**Wall holder for a vacuum wand**

**Who and why**
- Cleanroom operators lift wafers with a hand-held vacuum wand. Between lifts it lies on the bench, where it gets dirty or falls.
- They need a holder on the wall, bench upright or machine panel that takes the wand one-handed, about 200 times a day.

**The wand**
- Round grip, 16 mm across, stepping at a shoulder to a tail of at most 12.5 mm. The cord leaves the tail.
- 153 mm long; under 150 g with its cord.
- It seals itself when idle. Its button, 10 mm wide, is on the front of the grip and must not be pressed.

**Fixing**
- Two M4 tapped holes, side by side, 20 mm apart, in an earthed metal panel.
- Uprights are 45 mm wide; the holder may not overhang them.
- At most 60 mm tall, standing out at most 55 mm.
- Some panels are thin: at most 60 g.

**Use**
- Survives a 40 N tug on the cord, and a 40 N pull straight off the wall.
- The parked wand sways no more than 5 degrees from its rest line.
- Lifting it out takes at most 10 N.
- At least 25 mm between grip and wall, for gloved fingers.
- Comes off for washing with one tool, leaving the wall fixings alone.

**Environment**
- ISO 14644-1 Class 3, 15 to 40 °C, wiped with deionised water or dilute isopropanol.
- Static drains from wand to panel through 10^4 to 10^11 ohms.
- Red marks this wand type. Paint and labels don't survive wiping. Other types, with other colours, will follow.

**Business**
- 3,000 a year.
- Works cost at most €12, tooling included over three years.
- The maker is a small cleanroom-tool firm: €35,000 for all tooling, and hand assembly at one bench.

---

## What the wand and the operator ask

The wand weighs about 1.5 N, so people set the loads. I size for 50 N instead of 40 N, in two cases: down along the wand, and straight off the wall.

The grip is 16 mm and the tail 12.5 mm. A 13 mm slot lets the tail in from the front and keeps the grip from falling out the same way. The shoulder between them is a natural stop. The slot also leaves the button free, as long as it faces forward.

## Holding the wand without gripping it

| Option | Result |
|---|---|
| Spring clip on the grip | To resist 40 N by friction it needs about 40 N to pull out; the limit is 10 N. It also rubs at every parking. |
| Thin fork under the shoulder | With 0.5 mm of play round the tail in a 2 mm plate, the wand can lean atan(0.5/2) = 14 degrees. |
| Socket with a seat | The wand hangs by its weight and the socket keeps it upright. **Chosen.** |

The socket is 16.3 mm across. Its straight part runs 14 mm from the seat to the start of a flare, which opens to 19.5 mm at the mouth to guide the grip in.

The seat slopes at 45 degrees, so friction would have to reach a coefficient of 1 to wedge the grip. The slot cuts the seat down to two side segments of about 19 mm² in all: 50 N / 19 mm² = 2.6 MPa under a shoulder bevelled to match; a square one would bear on its edge, and that pressure has to be worked out once real shoulders are measured.

The groove leans 5 degrees, its top away from the wall. At the mouth the grip's back is about 29 mm from the wall.

## Getting red without paint

A holder moulded all in red needs a full run of its own for each colour. Two-colour moulding takes a dearer tool. I make a black body and a separate red insert that carries the socket. Another wand type then needs only a small new mould, and a worn socket can be replaced alone.

The insert slides in from the tall end. Two wings run into pockets that measure 21 mm across the pair at their closed ends, under lips about 2 mm thick. The tug goes from the seat through the wings into the pocket ends, so the insert's one screw only has to keep it in place.

## Hanging on the wall, and coming off it

| Option | Result |
|---|---|
| Two screws through the body | Washing means undoing the wall fixings, and the screws clamp plastic, which creeps. |
| Keyholes over two screw heads | The holder weighs 0.4 N; a 10 N pull on a sticking wand lifts it off. |
| Steel plate on the wall, body hooked on and locked by one screw | The plate stays and one screw frees the body. **Chosen.** |

The plate has two flanges splayed at 45 degrees, like a dovetail. The upper one ends in a 10 mm tongue that reaches over a ledge in the body. The tip of an M3 lock screw, driven up from below, runs under the lower one. Both slopes pull the body's rim to the wall.

**The tug.** It acts about 35 mm off the wall, the ledge about 12 mm, so it tips the top outward. Holding the top takes 50 × (35 − 12) / 46 = 25 N. Leaving friction aside, the 45 degree tongue turns the 50 N into 50 N of inward pull, which is enough.

**Keeping it tight.** A rigid dovetail would need exact parts. I bend each flange 1.3 degrees flatter than it sits, so the last 0.8 mm of screw travel springs the parts. With an estimated 0.023 mm/N for plate and body together, that is 0.8 / 0.023 = 35 N at each end. I estimate 10 to 61 N over the scatter of parts, still to be tested.

**Plate strength.** The worst section is beside the wall screws' heads, 15.5 mm from the ledge along the wall. The moment is 50 × 15.5 + 50 × 11.6 = 1,355 N mm. On a section 33.3 mm wide and 1 mm thick (5.55 mm³) that is 244 MPa. With 61 N of preload added in full it is about 540 MPa. 301 rolled at least half hard yields at about 760 MPa and takes this; soft stainless, at some 200 MPa, would bend.

**Limiting the screw.** Its head seats on the end of a brass bush that stands 0.2 mm proud of the counterbore's floor. Extra torque then squeezes brass against steel and adds no push on the body.

## A light body that carries a lasting spring load

A solid block of this shape, slotted, is about 55 cm³: some 150 g in aluminium, against a limit of 60 g. Bare metal would also fall below the resistance window. I use dissipative polycarbonate, cored from the back to 2 mm outer walls (1 mm in a shallow recess at the rim), with some hidden walls thinner, down to 1.2 mm beside the ledge.

The plate's spring never lets go while the lock screw is tight, so the body needs a direct path between lock screw and ledge. Two arched ribs under the slot's floor carry that force past the inside corners. They are 2 mm thick at the low end and 1.5 mm at the ledge, before draft.

The body is 38 mm wide, 51 mm tall and stands 46 mm off the wall.

## Pieces, and what the tooling money allows

| Piece | Material | Process | What it asks of the shape |
|---|---|---|---|
| Body | PC ESD, black | injection moulding, parted at the rim | 1 degree of draft, 0.5 in the slot, 3 at shut-offs; one slide for the pockets, one for the counterbore |
| Cradle insert | PC ESD, red | injection moulding, small tool | one slide along the groove; screw boss square to it |
| Mounting plate | stainless spring steel 301, 1 mm | laser cut, two bends, tumbled, passivated | 4 mm inside radius, holes clear of the bends |
| Bush | brass, M3 × 5.7 | bought | pressed in hot |
| Lock screw | stainless 304, M3 × 10 | bought | |
| Insert screw | stainless 304, 2.2 × 8 thread-forming | bought | |
| Wall screws, two | stainless 304, M4 × 8 | bought | |

The €35,000 goes into the two moulds. That decides the plate: laser and brake need no die of its own.

The ledge and the bush's boss are shaped through two wells in the slot's floor, so they need no further slides. The insert covers the wells.

## From bench to wall

1. Press the bush into the body hot; wash and dry the pieces.
2. Slide the insert in until its wings stop, and drive its screw from the back.
3. Lay the plate in the back, its tongue over the ledge, and run the lock screw in until it holds. Two ears on the plate seat in a recess of the rim.
4. On site, back the lock screw out 4.3 mm, take the plate out and screw it to the wall.
5. Put the body over the plate about 2.3 mm high, let it down onto the tongue, and tighten the lock screw.

## Check against the brief

| Target | Verdict |
|---|---|
| 45 mm wide, 60 tall, 55 out | Met: 38, 53.4 with the lock screw slack, and 46 mm |
| 60 g | Met by estimate: 42 g; to be weighed |
| 40 N down and outward | Plate worked out at 50 N; whole holder to be tested |
| Sway of 5 degrees | Not met: for a 16 mm grip, (0.25 + 0.47) mm of play / 14 mm = 3 degrees either way of the socket's axis. The wand rests leaning outward, so it can sway up to 6 degrees from there; before release the socket must hold the grip more closely, over whatever length the button leaves it |
| Lift-out at 10 N | Nothing grips the wand; to be tested |
| One-handed, 200 times a day | Not shown: that is 73,000 parkings a year; a sample must be run through them and checked for wear and particles |
| 25 mm for fingers | Met: about 29 mm at the mouth |
| Button not pressed | Not met: it stays free only if the wand is parked with it facing forward, in the open slot, and the round socket doesn't set the angle. Before release the socket and the body's cheeks beside it must end below the button, at a height to be measured on real handles, and a wand be parked at every angle; the lower mouth costs some of the flare, and below 14 mm from the seat it adds sway |
| Off with one tool | Met: 8.6 turns of one screw, then about 2.3 mm up |
| M4 holes, 20 mm apart | Met: 4.5 mm holes at 20 mm |
| Class 3, wiping, 15 to 40 °C | No paint, glue or grease; to be tested |
| 10^4 to 10^11 ohms | Red resin is 10^9 to 10^10; full path to be tested |
| Red mark | Met: coloured through |
| €12 and €35,000 | Not costed. Over 9,000 pieces €35,000 of tooling takes €3.90 of the €12; quotes for the moulds, pieces and assembly must show that the rest suffices. Served by the die-free plate, small insert mould and bought hardware |

The model doesn't yet have the changes named for sway and the button: it still has the 16.3 mm socket, and its socket and cheeks aren't yet lowered.

Weak spots:
- **Creep.** At the top of the preload scatter I estimate that the polycarbonate just reaches its lasting limit of 14 MPa. At the bottom, a hard outward pull can part the rim slightly from the wall. Both stay open: the flanges' bends need a closer tolerance and the body more thickness where the stress peaks, worked out again for 40 °C before its mould is cut.
- **The grip.** It follows no standard. A slowly tapering one could wedge, so real handles are measured before either mould is cut.
- **Access.** The lock screw's axis is 5 mm off the wall, so it needs a long slim blade or an offset driver.
- **Chemicals.** Acetone, alkalis and liquid threadlocker crack polycarbonate, so the washing and fitting instructions must forbid them.

design.py (build123d, millimetres) builds the pieces and their assembly, and ends with product, the parts list, where each made piece names the folder of its shop programs. Its other words: bodies: what moves as one, the first standing still; joins: how the copies of a body hold; joints: a tree, each at 0 in the pose drawn; after: joints that move first; lifts_off: kept on by its weight, or free to be pulled out; stops: copies that meet at the end of a range; order: each copy with the way it comes from, and how far; show: about six seconds of the product at work; stands: false if it is held, hung or bolted down; mounted: what a wall, door or bench holds; comes_out: pulls right out; carries: the load of its use; yearly: how many are made in a year; spec: the ratings, loads, sizes and flows of such a product.

FILE: design.py
"""Wall holder for a normally closed vacuum wand, lying on its mounting face. On the wall, +y is up."""
from math import cos, pi, radians, sin, tan

from build123d import *


def rise(angle):
    return tan(radians(angle))


# Body
WIDTH, LENGTH, HEIGHT = 38, 51, 46
PEAK_Z = HEIGHT + 0.5  # the nose before it is rounded
TOE_Z, SLOPE = 19, 50  # height of the low end, and the angle of the long slope
TILT = 5  # of the top, the groove and the tall end
TOE_R, KNEE_R = 5.5, 20  # blends at the foot and the head of the slope
EDGE_R, CROWN_R = 5, 10  # the cheeks' outer edges, along the slope and along the top
SLOT_W, SLOT_EDGE_R, FLOOR_Z = 13, 0.5, 18
SLOT_Z, SLOT_DRAFT = 37, 0.5  # SLOT_W holds at this height, and within 0.2 from the groove's floor to the top of the lips
LEAD_IN_Y, LEAD_IN, LEAD_IN_R, MOUTH_W = 43, 2, 2, 22  # the lips are cut back toward the mouth, and end blunt
NOTCH_Y, NOTCH_Z, ARCH_R = 4, 7.5, 5.5
LOCK_Z, COUNTERBORE_D = 5, 6.5
WALL, HIDDEN_WALL, RIB = 2, 1.5, 1.2
DRAFT, SHUT_OFF = 1, 3  # on plastic, and where the mould's halves meet
CORE_TOP = 40  # of the coring beside the pocket

# Pocket and insert, measured along and above the slot's floor
FLOOR_FALL = 0.5
FLOOR = Location((0, 0, FLOOR_Z), (-FLOOR_FALL, 0, 0))
MOUTH = LENGTH - FLOOR_Z * rise(TILT)
POCKET_START, POCKET_H, POCKET_R = 22, 24.3, 3.5
POCKET_W, POCKET_TAPER, POCKET_EDGE_R = 21, 2.5, 1.5  # at the closed end; it opens by this angle a side
FIT = 0.2  # the insert's play a side
TIP, TIP_H, RAMP = 3, 0.6, 45
WING_BEVEL_Z = 12.5  # above the groove's floor: from here the wings' ends are cut back under the lips
BOSS_Y, BOSS_D, FLOOR_HOLE_D, PAD = 14, 5.5, 2.8, 0.4
BOSS = Location((0, BOSS_Y, 0), (TILT + FLOOR_FALL, 0, 0))  # square to the groove, as the insert leaves its mould
HEAD_SEAT = FLOOR * BOSS * Location((0, 0, -WALL - PAD), (180, 0, 0))
PILOT_D, PILOT_DEPTH, PILOT_LEAD_D = 1.9, 6.3, 2.6

# Cradle, measured along and above the groove's floor
GROOVE_Z = 6.8
GROOVE = Location((0, 0, GROOVE_Z), (TILT + FLOOR_FALL, 0, 0))
GROOVE_END = (MOUTH - GROOVE_Z * rise(TILT)) * cos(radians(TILT))
GROOVE_FLAT, RAIL = 8, 1.4  # a flat floor between two chamfered rails
HANDLE_D, HANDLE_PLAY = 16, 0.3  # the wand's grip, which follows no standard; its tail and cord pass the slot
SOCKET_Z, SEAT_Y = 8.2, 25.5  # the socket's axis, and the rim of the 45 degree seat that the grip stands on
FLARE_START, FLARE_W, FLARE_R, FLARE_DROP = 39.5, 19.5, 7, 0.8  # the groove opens to this width, radius and extra depth at the mouth

# Screws: thread, length, head diameter, head height
LOCK_D, LOCK_L, LOCK_PITCH = 3, 10, 0.5
LOCK_SCREW = (LOCK_D, LOCK_L, 5.6, 2.4)  # ISO 7045
WALL_SCREW = (4, 8, 7.6, 2.2, 2.5)  # ISO 7380, with its key size
INSERT_SCREW = (2.2, 8, 4.2, 1.8)  # thread-forming
POINT = 1 / 8  # the chamfer at a screw's tip, in diameters
BUSH_Y, BUSH_D, BUSH_L = 2.5, 4, 5.7  # the lock screw's brass heat-set insert
BUSH_PROUD = 0.2  # of the counterbore's floor: the head seats on brass, at 0.4 N m, and clamps no plastic
BACKED_OUT = 2.5

# Mounting plate: a sprung dovetail. The body's ledge hangs on its tongue, and the lock screw's tip runs under its low flange.
# Tightened, the screw draws the ledge down the tongue, and both slopes press the rim to the wall.
PLATE_T, BEND_R, SPLAY = 1, 4, 45
PLATE_FREE = 1.3  # degrees by which each flange is made flatter than it sits: 0.8 mm of the screw's travel, 35 N at each end
PLATE_W, PLATE_CORNER_R = 33.3, 3  # it locates the body between its side walls, within 0.2 a side
TONGUE_Y, TONGUE_Z = 46.6, 12.5  # the lower edge of its tip
TONGUE_W, TONGUE_L, TONGUE_R, TONGUE_PLAY = 10, 4.5, 0.8, 0.8  # play a side, at the slot's floor
FLANGE_Z = 7.5  # of the low flange's tip
LOW_BEND_Y = BUSH_Y + LOCK_L + (LOCK_Z + LOCK_D * (0.5 - POINT)) / rise(SPLAY)
HIGH_BEND_Y = TONGUE_Y - TONGUE_Z / rise(SPLAY)
FLANGE_Y = LOW_BEND_Y - FLANGE_Z / rise(SPLAY)
TONGUE = Plane(Location((0, TONGUE_Y, TONGUE_Z), (SPLAY, 0, 0)))
LEDGE, LOCK_BOSS_W = 1.8, 9.5  # the ledge's reach under the tongue; the bush's boss, at the slot's floor
WALL_HOLE_D, WALL_PITCH = 4.5, 20  # ISO 273 medium for M4
WALL_HOLE_Y = (LOW_BEND_Y + HIGH_BEND_Y) / 2
WALL_HOLES = [(side * WALL_PITCH / 2, WALL_HOLE_Y) for side in (-1, 1)]
EARS_W, EAR_L, EAR_R, RECESS_H = 35.5, 8, 0.5, 1.1  # the ears seat the plate in the body when it is off the wall
LIFT = FLANGE_Y - BUSH_Y - BUSH_L - (FLANGE_Z - LOCK_Z) * rise(SHUT_OFF)  # the body slides up until the bush's boss meets the low flange
TIE_LOW_X, TIE_HIGH_X = 6, 5.5  # the inner faces of the arched ribs, at the low end and at the ledge
TIE_START, TIE_END, TIE_Z, TIE_R = 12.5, 38, 14, 15  # their crown and its blends; the haunches clear the plate's flanges
MOUNT = Location((0, 0, WALL_SCREW[1] - PLATE_T))  # the mounting face, above the tips of the wall screws

STANDING = (Align.CENTER, Align.MIN)


def hull(inset=0):
    """The body's outer form, reaching below the rim; with an inset, the inside of its wall."""
    def half_width(z):
        return WIDTH / 2 - inset - z * rise(DRAFT)

    def on_side(edge):
        return all(abs(abs(p.X) - half_width(p.Z)) < 0.01 for p in edge.positions([0, 0.5, 1]))

    low = -2 * WALL
    toe, peak = Vector(TOE_Z * rise(DRAFT), TOE_Z), Vector(LENGTH - PEAK_Z * rise(TILT), PEAK_Z)
    run = (peak.Y - toe.Y - (peak.X - toe.X) * rise(TILT)) / (rise(SLOPE) - rise(TILT))
    knee = toe + Vector(run, run * rise(SLOPE))
    with BuildPart() as form:
        with BuildSketch(Plane.YZ) as side:
            Polygon((low * rise(DRAFT), low), (LENGTH - low * rise(TILT), low), peak, knee, toe, align=None)
            fillet(side.vertices().sort_by_distance(toe)[0], TOE_R)
            fillet(side.vertices().sort_by_distance(knee)[0], KNEE_R)
            if inset:
                offset(amount=-inset)
            arc = side.edges().filter_by(GeomType.CIRCLE).sort_by(SortBy.RADIUS)[-1]
            foot, head = sorted(arc.positions([0, 1]), key=lambda p: p.X)
            hub = arc.arc_center
            root = Edge.make_line(hub + (foot - hub) / 10, hub + (head - hub) / 10)
            Polygon(root @ 0, root @ 1, head * 2 - hub, foot * 2 - hub, align=None, mode=Mode.SUBTRACT)
        extrude(amount=WIDTH, both=True)
        with BuildSketch(Plane.XZ), Locations((0, low)):
            Trapezoid(2 * half_width(low), 2 * PEAK_Z, 90 - DRAFT, align=STANDING)
        extrude(amount=2 * LENGTH, both=True, mode=Mode.INTERSECT)
        fillet(form.edges().filter_by(on_side).group_by(Axis.Z)[-1], CROWN_R - inset)
        fillet(form.edges().filter_by(on_side).filter_by_position(Axis.Y, -1, foot.X), EDGE_R - inset)
        fillet(form.faces().sort_by(Axis.Y)[-1].edges().filter_by_position(Axis.Z, 0, PEAK_Z), EDGE_R - inset)
        # Round the knee, the edge radius grows from EDGE_R to CROWN_R.
        sections = [form.faces().sort_by_distance(Plane.YZ.from_local_coords((hub + p) / 2))[0] for p in (foot, head)]
        for t in (k / 7 for k in range(1, 7)):
            inner, outer = root @ t, hub + (foot - hub).rotate(Axis.Z, (TILT - SLOPE) * t)
            corners = [(s * half_width(p.Y), p.X, p.Y) for s, p in ((-1, inner), (1, inner), (1, outer), (-1, outer))]
            section = Face(Wire.make_polygon(corners))
            radius = EDGE_R - inset + (CROWN_R - EDGE_R) * sin(t * pi / 2) ** 2
            sections.insert(-1, section.fillet_2d(radius, section.vertices().group_by(Axis.Z)[-1]))
        loft(sections)
    return form.part


def slot(grow=0):
    """The slot between the cheeks, with its notch at the low end; grown, the wall behind it."""
    floor_z, step = FLOOR_Z - grow, NOTCH_Y + grow
    lip = step + (floor_z - NOTCH_Z) * rise(DRAFT)
    bottom = -WALL if grow else NOTCH_Z
    with BuildPart() as form:
        with BuildSketch(Plane.YZ):
            Polygon((-1, bottom), (step - (NOTCH_Z - bottom) * rise(DRAFT), bottom), (lip, floor_z - lip * rise(FLOOR_FALL)),
                    (LENGTH, floor_z - LENGTH * rise(FLOOR_FALL)), (LENGTH, PEAK_Z), (-1, PEAK_Z), align=None)
        extrude(amount=SLOT_W / 2 + grow, both=True)
        draft(form.faces().filter_by(Axis.X), Plane.XY.offset(SLOT_Z), -DRAFT if grow else -SLOT_DRAFT)
        with BuildSketch(Plane.XZ.offset(1)):
            if grow:  # cored out on both sides of the lock screw's boss
                with Locations((0, NOTCH_Z - grow)), GridLocations(SLOT_W + COUNTERBORE_D + 2 * grow, 0, 2, 1):
                    Trapezoid(SLOT_W, FLOOR_Z, 90 - DRAFT, align=(Align.CENTER, Align.MAX))
            else:  # the arch over the lock screw
                with Locations((0, LOCK_Z)):
                    Circle(ARCH_R)
        extrude(amount=-2 * step, mode=Mode.SUBTRACT)
    return form.part


def lead_in():
    """The flare in the lips that guides the wand into the slot."""
    half, end = MOUTH_W / 2, LEAD_IN_Y + LEAD_IN
    apex = end - LEAD_IN * MOUTH_W / (MOUTH_W - SLOT_W)
    with BuildPart() as form:
        with BuildSketch(Plane.XY.offset(PEAK_Z)) as plan:
            Polygon((0, apex), (half, end), (half, 2 * LENGTH), (-half, 2 * LENGTH), (-half, end), align=None)
            fillet(plan.vertices(), LEAD_IN_R)
        extrude(amount=-POCKET_H, taper=DRAFT)
    return form.part


def pocket(play=0, end=MOUTH + 10):
    """The pocket under the cheeks' lips, which opens toward the tall end; with play, the insert's wings."""
    with BuildPart() as form:
        for y, lean in ((POCKET_START, DRAFT), (end, 0)):
            run = y - POCKET_START
            with BuildSketch(Location((0, y, 0), (90 - lean, 0, 0))):
                Trapezoid(POCKET_W - 2 * play + 2 * run * rise(POCKET_TAPER), POCKET_H - play + run * rise(TILT + FLOOR_FALL),
                          90 - DRAFT, align=STANDING)
        loft(ruled=True)
        fillet(form.edges().filter_by(Axis.X).sort_by(Axis.Z)[2], POCKET_R)
        fillet(form.edges().filter_by(Axis.X, reverse=True).filter_by_position(Axis.Z, 1, PEAK_Z).filter_by_position(Axis.Y, 0, end - 1), POCKET_EDGE_R)
    return form.part


def pocket_plan(grow, start, end, radius):
    """An outline whose sides run along those of the pocket."""
    near, far = (POCKET_W / 2 + grow + (y - POCKET_START) * rise(POCKET_TAPER) for y in (start, end))
    with BuildSketch() as plan:
        Polygon((-near, start), (near, start), (far, end), (-far, end), align=None)
        fillet(plan.vertices(), radius)
    return plan.sketch


def post(width, start, end, foot):
    """A tapered block that reaches from the slot's floor down to a plane."""
    with BuildPart() as form:
        with BuildSketch(Plane.XY.offset(FLOOR_Z)), Locations((0, start)):
            Rectangle(width, end - start, align=STANDING)
        extrude(amount=-FLOOR_Z, taper=SHUT_OFF)
        split(bisect_by=foot)
    return form.part


def lock_boss():
    """The block that carries the bush, and the well that cores it from above."""
    end = BUSH_Y + BUSH_L + (FLOOR_Z - LOCK_Z) * rise(SHUT_OFF)
    return (post(LOCK_BOSS_W, NOTCH_Y, end, Plane.XY.offset(LOCK_Z - BUSH_D)),
            post(LOCK_BOSS_W, NOTCH_Y + HIDDEN_WALL, end, Plane.XY.offset(LOCK_Z + BUSH_D)))


def hook():
    """The block inside the tall end, and the well that leaves of it a sloping ledge between two ribs."""
    width, start = TONGUE_W + 2 * TONGUE_PLAY, TONGUE_Y - LEDGE - (FLOOR_Z - TONGUE_Z + LEDGE) * rise(SHUT_OFF)
    return (post(width + 2 * RIB, start, LENGTH, Plane.XY.offset(TONGUE_Z - LEDGE - RIB)),
            post(width, start, MOUTH - WALL, TONGUE))


def ties():
    """Two arched ribs under the slot's floor, which hold the low end and the ledge together against the plate's spring."""
    start, top, foot = NOTCH_Y + HIDDEN_WALL, FLOOR_Z - WALL / 2, TONGUE_Z - LEDGE - RIB
    with BuildPart() as form:
        with BuildSketch(Plane.XY.offset(top)):
            Polygon((TIE_LOW_X, start), (TIE_LOW_X + WALL, start), (TIE_HIGH_X + HIDDEN_WALL, MOUTH), (TIE_HIGH_X, MOUTH), align=None)
        extrude(amount=-top, taper=DRAFT)
        mirror(about=Plane.YZ)
        with BuildSketch(Plane.YZ) as arch:
            Polygon((start, 0), (LENGTH, 0), (LENGTH, foot), (TONGUE_Y - LEDGE, foot),
                    (TIE_END, TIE_Z), (TIE_START, TIE_Z), (start, NOTCH_Z - WALL), align=None)
            fillet(arch.vertices().group_by(Axis.Y)[-1], TIE_R)
        extrude(amount=WIDTH, both=True, mode=Mode.SUBTRACT)
    return form.part


def counterbore(end=-1):
    """The stepped hole for the lock screw's head and its bush."""
    depth, through = BUSH_Y + BUSH_PROUD, BUSH_Y + BUSH_L + 1
    with BuildPart() as form:
        with BuildSketch(Plane.XY.offset(LOCK_Z)):
            Polygon((0, end), (COUNTERBORE_D / 2 + (depth - end) * rise(DRAFT), end), (COUNTERBORE_D / 2, depth),
                    (BUSH_D / 2, depth), (BUSH_D / 2, through), (0, through), align=None)
        revolve(axis=Axis((0, 0, LOCK_Z), (0, 1, 0)))
    return form.part


def floor_hole():
    """The hole for the insert screw, along the mould's pull."""
    with BuildPart() as form, Locations((FLOOR * BOSS * Pos(0, 0, -WALL / 2)).position):
        Cylinder(FLOOR_HOLE_D / 2, 2 * WALL)
    return form.part


def coring():
    """The hollow in the body's back, which reaches up into the cheeks."""
    inside, walls = hull(WALL), [slot(WALL), lock_boss()[0], hook()[0], ties()]
    with BuildPart() as pocket_wall:
        with BuildSketch(Plane.XY.offset(-WALL)):
            add(pocket_plan(HIDDEN_WALL, POCKET_START - WALL, LENGTH + CROWN_R, POCKET_EDGE_R + WALL))
        extrude(amount=PEAK_Z, taper=-DRAFT)
        fillet(pocket_wall.edges().group_by(Axis.Z)[0], WALL)
    with BuildPart() as form:
        add(inside)
        add([*walls, FLOOR * pocket_wall.part], mode=Mode.SUBTRACT)
        with BuildSketch(Location((0, POCKET_START + WALL, CORE_TOP), (90 + DRAFT, 0, 0))):
            Rectangle(WIDTH, CROWN_R, align=STANDING)
        extrude(amount=LENGTH, dir=GROOVE.y_axis.direction, mode=Mode.SUBTRACT)
        with BuildSketch(HEAD_SEAT):  # a pad for the insert screw's head
            Circle(BOSS_D / 2)
        extrude(amount=-WALL / 2, taper=-45, mode=Mode.SUBTRACT)
        with BuildSketch(), Locations((0, WALL_HOLE_Y - LIFT / 2)):  # the rim's recess for the plate's ears
            Rectangle(WIDTH - WALL, EAR_L + 2 * LIFT)
        extrude(amount=RECESS_H, taper=DRAFT)
    return form.part


def make_body():
    outside, channel = hull(), [slot(), lead_in()]
    hollows = [FLOOR * pocket(), coring(), lock_boss()[1], hook()[1], counterbore(), floor_hole()]
    with BuildPart() as body:
        add(outside)
        add(channel, mode=Mode.SUBTRACT)
        cheeks = body.faces().filter_by(lambda f: f.center().X * f.normal_at().X < -SLOT_W / 4)
        rims = cheeks.edges().filter_by_position(Axis.Y, 0, MOUTH - SLOT_EDGE_R)
        fillet([e for e in rims if outside.shell().distance_to(e @ 0.5) < 0.01], SLOT_EDGE_R)
        for hollow in hollows:
            add(hollow, mode=Mode.SUBTRACT)
        split(bisect_by=Plane.XY)
    return body.part


def groove(end=GROOVE_END + 1):
    """The room for the wand: a channel for its tail, a round socket with a seat for its grip, and the flared mouth."""
    with BuildPart() as form:
        with BuildSketch(Plane.XZ):
            half, flat = SLOT_W / 2 - SEAT_Y * rise(SLOT_DRAFT), GROOVE_FLAT / 2
            Polygon((0, 0), (flat, 0), (half, half - flat), (half, POCKET_H), (0, POCKET_H), align=None)
            mirror(about=Plane.YZ)
        extrude(amount=-end, taper=-SLOT_DRAFT)
        with BuildSketch(Plane.XY.offset(SOCKET_Z)):
            radius = (HANDLE_D + HANDLE_PLAY) / 2
            Polygon((0, SEAT_Y - radius), (radius, SEAT_Y), (radius + (end - SEAT_Y) * rise(SLOT_DRAFT), end), (0, end), align=None)
        revolve(axis=Axis((0, 0, SOCKET_Z), (0, 1, 0)))
        for y in (FLARE_START, end):
            opened = (y - FLARE_START) / (GROOVE_END - FLARE_START)
            with BuildSketch(Plane.XZ.offset(-y)), Locations((0, RAIL - (RAIL + FLARE_DROP) * opened)):
                width = 2 * half + (FLARE_W - 2 * half) * opened
                RectangleRounded(width, POCKET_H + width, FLARE_R * width / FLARE_W, align=STANDING)
        loft(ruled=True)
    return GROOVE * form.part


def strip(inset=0):
    """The part of the insert that lies in the slot, with its ramp; with an inset, the hollow under it."""
    tip, width = TIP + inset / sin(radians(RAMP)), SLOT_W - 2 * (SLOT_Z - FLOOR_Z) * rise(SLOT_DRAFT)
    with BuildPart() as form:
        with BuildSketch(), Locations((0, tip)):
            Rectangle(width - 2 * FIT - 2 * inset, FLARE_START - tip, align=STANDING)
        extrude(amount=POCKET_H, taper=DRAFT)
        split(bisect_by=Plane(Location((0, tip, TIP_H), (RAMP, 0, 0))), keep=Keep.BOTTOM)
        split(bisect_by=Plane(GROOVE).offset(RAIL), keep=Keep.BOTTOM)
    return form.part


def insert_coring():
    """The hollow in the insert's underside, round the screw boss."""
    narrow = strip(WALL)
    with BuildPart() as form:
        add(narrow)
        with BuildSketch(Plane(GROOVE).offset(WALL / 2)):
            add(pocket_plan(-WALL, POCKET_START + WALL, GROOVE_END - WALL, WALL / 2))
        extrude(amount=-POCKET_H, taper=-DRAFT)
        with BuildSketch(GROOVE * Location((0, 0, -WALL), (90, 0, 0))):  # the wall under the groove
            Trapezoid(GROOVE_FLAT + HIDDEN_WALL + 2 * POCKET_H, POCKET_H, 135, align=STANDING)
        extrude(amount=-LENGTH, mode=Mode.SUBTRACT)
        with BuildSketch(Plane(BOSS).offset(-PAD)):
            Circle(BOSS_D / 2)
        extrude(amount=POCKET_H, taper=-DRAFT, mode=Mode.SUBTRACT)
    return form.part


def make_insert():
    wings, nose, outside, hollows = pocket(FIT), strip(), FLOOR.inverse() * hull(), [groove(), insert_coring()]
    with BuildPart() as insert:
        add([wings, nose])
        add(outside, mode=Mode.INTERSECT)  # flush with the body's tall end
        split(bisect_by=Plane(GROOVE * Location((0, GROOVE_END, WING_BEVEL_Z), (-45, 0, 0))), keep=Keep.BOTTOM)
        add(hollows, mode=Mode.SUBTRACT)
        with Locations(BOSS * Location((0, 0, -PAD / 2), (180, 0, 0))):  # pilot for the insert screw, with a lead-in
            CounterSinkHole(PILOT_D / 2, PILOT_LEAD_D / 2, PILOT_DEPTH + PAD / 2, 40)
    return insert.part


def make_plate():
    def corners(width):
        return [e for e in plate.edges() if abs(e.length - PLATE_T) < 0.01 and abs(2 * abs(e.center().X) - width) < 0.01]

    with BuildPart() as plate:
        with BuildSketch(Plane.YZ):
            with BuildLine():
                FilletPolyline((FLANGE_Y, FLANGE_Z), (LOW_BEND_Y, 0), (HIGH_BEND_Y, 0), (TONGUE_Y, TONGUE_Z), radius=BEND_R + PLATE_T)
                offset(amount=PLATE_T, side=Side.LEFT)
            make_face()
        extrude(amount=PLATE_W / 2, both=True)
        with BuildSketch(TONGUE), GridLocations(PLATE_W, 0, 2, 1):
            Rectangle(PLATE_W - TONGUE_W, 2 * TONGUE_L)
        extrude(amount=PLATE_T, mode=Mode.SUBTRACT)
        fillet(corners(PLATE_W), PLATE_CORNER_R)
        fillet(corners(TONGUE_W), TONGUE_R)
        with Locations((0, WALL_HOLE_Y, PLATE_T / 2)):
            Box(EARS_W, EAR_L, PLATE_T)
        fillet(plate.edges().filter_by(Axis.Z), EAR_R)
        with Locations(*WALL_HOLES):
            Hole(WALL_HOLE_D / 2)
    return plate.part


def make_bush():
    with BuildPart() as bush, Locations((0, 0, -BUSH_L / 2)):
        Cylinder(BUSH_D / 2, BUSH_L)
        Hole(LOCK_D / 2)
    return bush.part


def make_screw(d, length, head_d, head_h, key=0):
    """A pan head screw with a cross recess or, with a key size, a button head screw."""
    with BuildPart() as screw:
        with Locations((0, 0, head_h / 2)):
            Cylinder(head_d / 2, head_h)
        fillet(screw.edges().sort_by(Axis.Z)[-1], head_h * (0.85 if key else 0.5))
        with Locations((0, 0, -length / 2)):
            Cylinder(d / 2, length)
        chamfer(screw.edges().sort_by(Axis.Z)[0], d * POINT)
        if key:
            with BuildSketch(Plane.XY.offset(head_h)):
                RegularPolygon(key / 2, 6, major_radius=False)
            extrude(amount=-0.6 * head_h, mode=Mode.SUBTRACT)
        else:
            for plane in (Plane.XZ, Plane.YZ):
                with BuildSketch(plane):
                    Polygon((-d / 2, head_h), (-d / 6, head_h / 3), (d / 6, head_h / 3), (d / 2, head_h), align=None)
                extrude(amount=d / 9, both=True, mode=Mode.SUBTRACT)
    return screw.part


if __name__ == "__main__":
    wall_screw = make_screw(*WALL_SCREW)
    assembly = Compound(children=[
        MOUNT * make_body(),  # Body-1
        MOUNT * FLOOR * make_insert(),  # Cradle insert-1
        MOUNT * make_plate(),  # Mounting plate-1
        MOUNT * Location((0, BUSH_Y, LOCK_Z), (90, 0, 0)) * make_bush(),  # Threaded bush-1
        MOUNT * Location((0, BUSH_Y - BACKED_OUT, LOCK_Z), (90, 0, 0)) * make_screw(*LOCK_SCREW),  # Lock screw-1
        MOUNT * HEAD_SEAT * make_screw(*INSERT_SCREW),  # Insert screw-1
        *[MOUNT * Location((x, y, PLATE_T)) * wall_screw for x, y in WALL_HOLES],  # Wall screw
    ])

TIGHT, RELEASED, OUT = (360 * (BACKED_OUT - back) / LOCK_PITCH for back in (0, LOCK_L - BUSH_L, LOCK_L + 1))

product = {
    "name": "Vacuum wand wall holder",
    "yearly": 3000,
    "pieces": {
        "Body": {"folder": "body", "material": "PC ESD", "finish": "black plastic"},
        # The red grade is PC alloyed with a dissipative polymer, without carbon, 1e9 to 1e10 ohms
        "Cradle insert": {"folder": "cradle_insert", "material": "PC ESD", "finish": "#e8141c plastic"},
        "Mounting plate": {"folder": "mounting_plate", "material": "stainless spring steel 301", "finish": "stainless steel"},
        "Threaded bush": {"bought": "INSERT M3x5.7", "finish": "brass"},
        "Lock screw": {"bought": "ISO7045 M3x10", "material": "stainless steel 304", "finish": "stainless steel"},
        "Insert screw": {"bought": "TAPPING 2.2x8", "material": "stainless steel 304", "finish": "stainless steel"},
        "Wall screw": {"bought": "ISO7380 M4x8", "material": "stainless steel 304", "finish": "stainless steel"},
    },
    "bodies": {"wall": ["Mounting plate-1", "Wall screw-1", "Wall screw-2"],
               "holder": ["Body-1", "Threaded bush-1", "Cradle insert-1", "Insert screw-1"], "lock screw": ["Lock screw-1"]},
    "joins": [["Threaded bush-1", "Body-1", "press"]],  # knurled, and pressed in hot
    "joints": [
        # With the screw released the holder still hangs on the tongue; slid up the wall, it lifts off the plate.
        {"name": "unhook", "type": "slide", "on": "wall", "moves": "holder", "at": [0, TONGUE_Y, MOUNT.position.Z + TONGUE_Z], "axis": [0, 1, 0],
         "range": [0, LIFT], "after": {"lock": RELEASED}, "lifts_off": True},
        {"name": "lock", "type": "screw", "on": "holder", "moves": "lock screw", "at": [0, BUSH_Y, MOUNT.position.Z + LOCK_Z], "axis": [0, 1, 0],
         "pitch": LOCK_PITCH, "range": [OUT, TIGHT], "comes_out": True},
    ],
    "stops": [{"joint": "lock", "at": TIGHT, "between": ["Lock screw-1", "Threaded bush-1"]},
              *({"joint": "unhook", "at": end, "between": ["Body-1", "Mounting plate-1"]} for end in (0, LIFT))],
    "order": [  # as it goes on the wall; the holder comes ready from the factory
        {"put": ["Mounting plate-1"]},
        {"put": ["Wall screw-1", "Wall screw-2"], "from": [0, 0, 1], "travel": 20},
        {"group": "holder", "steps": [
            {"put": ["Body-1"]},
            {"put": ["Threaded bush-1"], "from": [0, -1, 0], "travel": 12},
            {"put": ["Cradle insert-1"], "from": list(FLOOR.y_axis.direction), "travel": LENGTH},
            {"put": ["Insert screw-1"], "from": list(HEAD_SEAT.z_axis.direction), "travel": 25},
        ]},
        {"put": ["@holder"], "path": [[0, (LEDGE + LIFT) / 2, 0], [0, 0, 20]]},
        {"put": ["Lock screw-1"], "from": [0, -1, 0], "travel": 12},
    ],
    "show": [{"move": {"lock": RELEASED}, "seconds": 1.5}, {"move": {"unhook": LIFT}, "seconds": 1},
             {"move": {"unhook": 0}, "seconds": 1}, {"move": {"lock": TIGHT}, "seconds": 2.5}],
    "stands": False,
    "mounted": ["Mounting plate-1", "Wall screw-1", "Wall screw-2"],
    "carries": [{"on": ["Cradle insert-1"], "newtons": 50, "way": [0, -1, 0]}],  # a tug on the cord, on the seat; the wand weighs about 1.5 N
    "spec": {"size": [WIDTH, LENGTH + LOCK_SCREW[3] + BACKED_OUT - BUSH_Y, HEIGHT + MOUNT.position.Z],  # over the screws
             "grams": 42, "range_c": [15, 40],
             "mates": [["Mounting plate-1", f"holes {WALL_PITCH}"], ["Cradle insert-1", "wand handle"]],  # the handle follows no standard
             "loads": [{"on": "Cradle insert-1", "newtons": 50, "way": [0, -1, 0]}, {"on": "Body-1", "newtons": 50, "way": [0, 0, 1]}]},
}
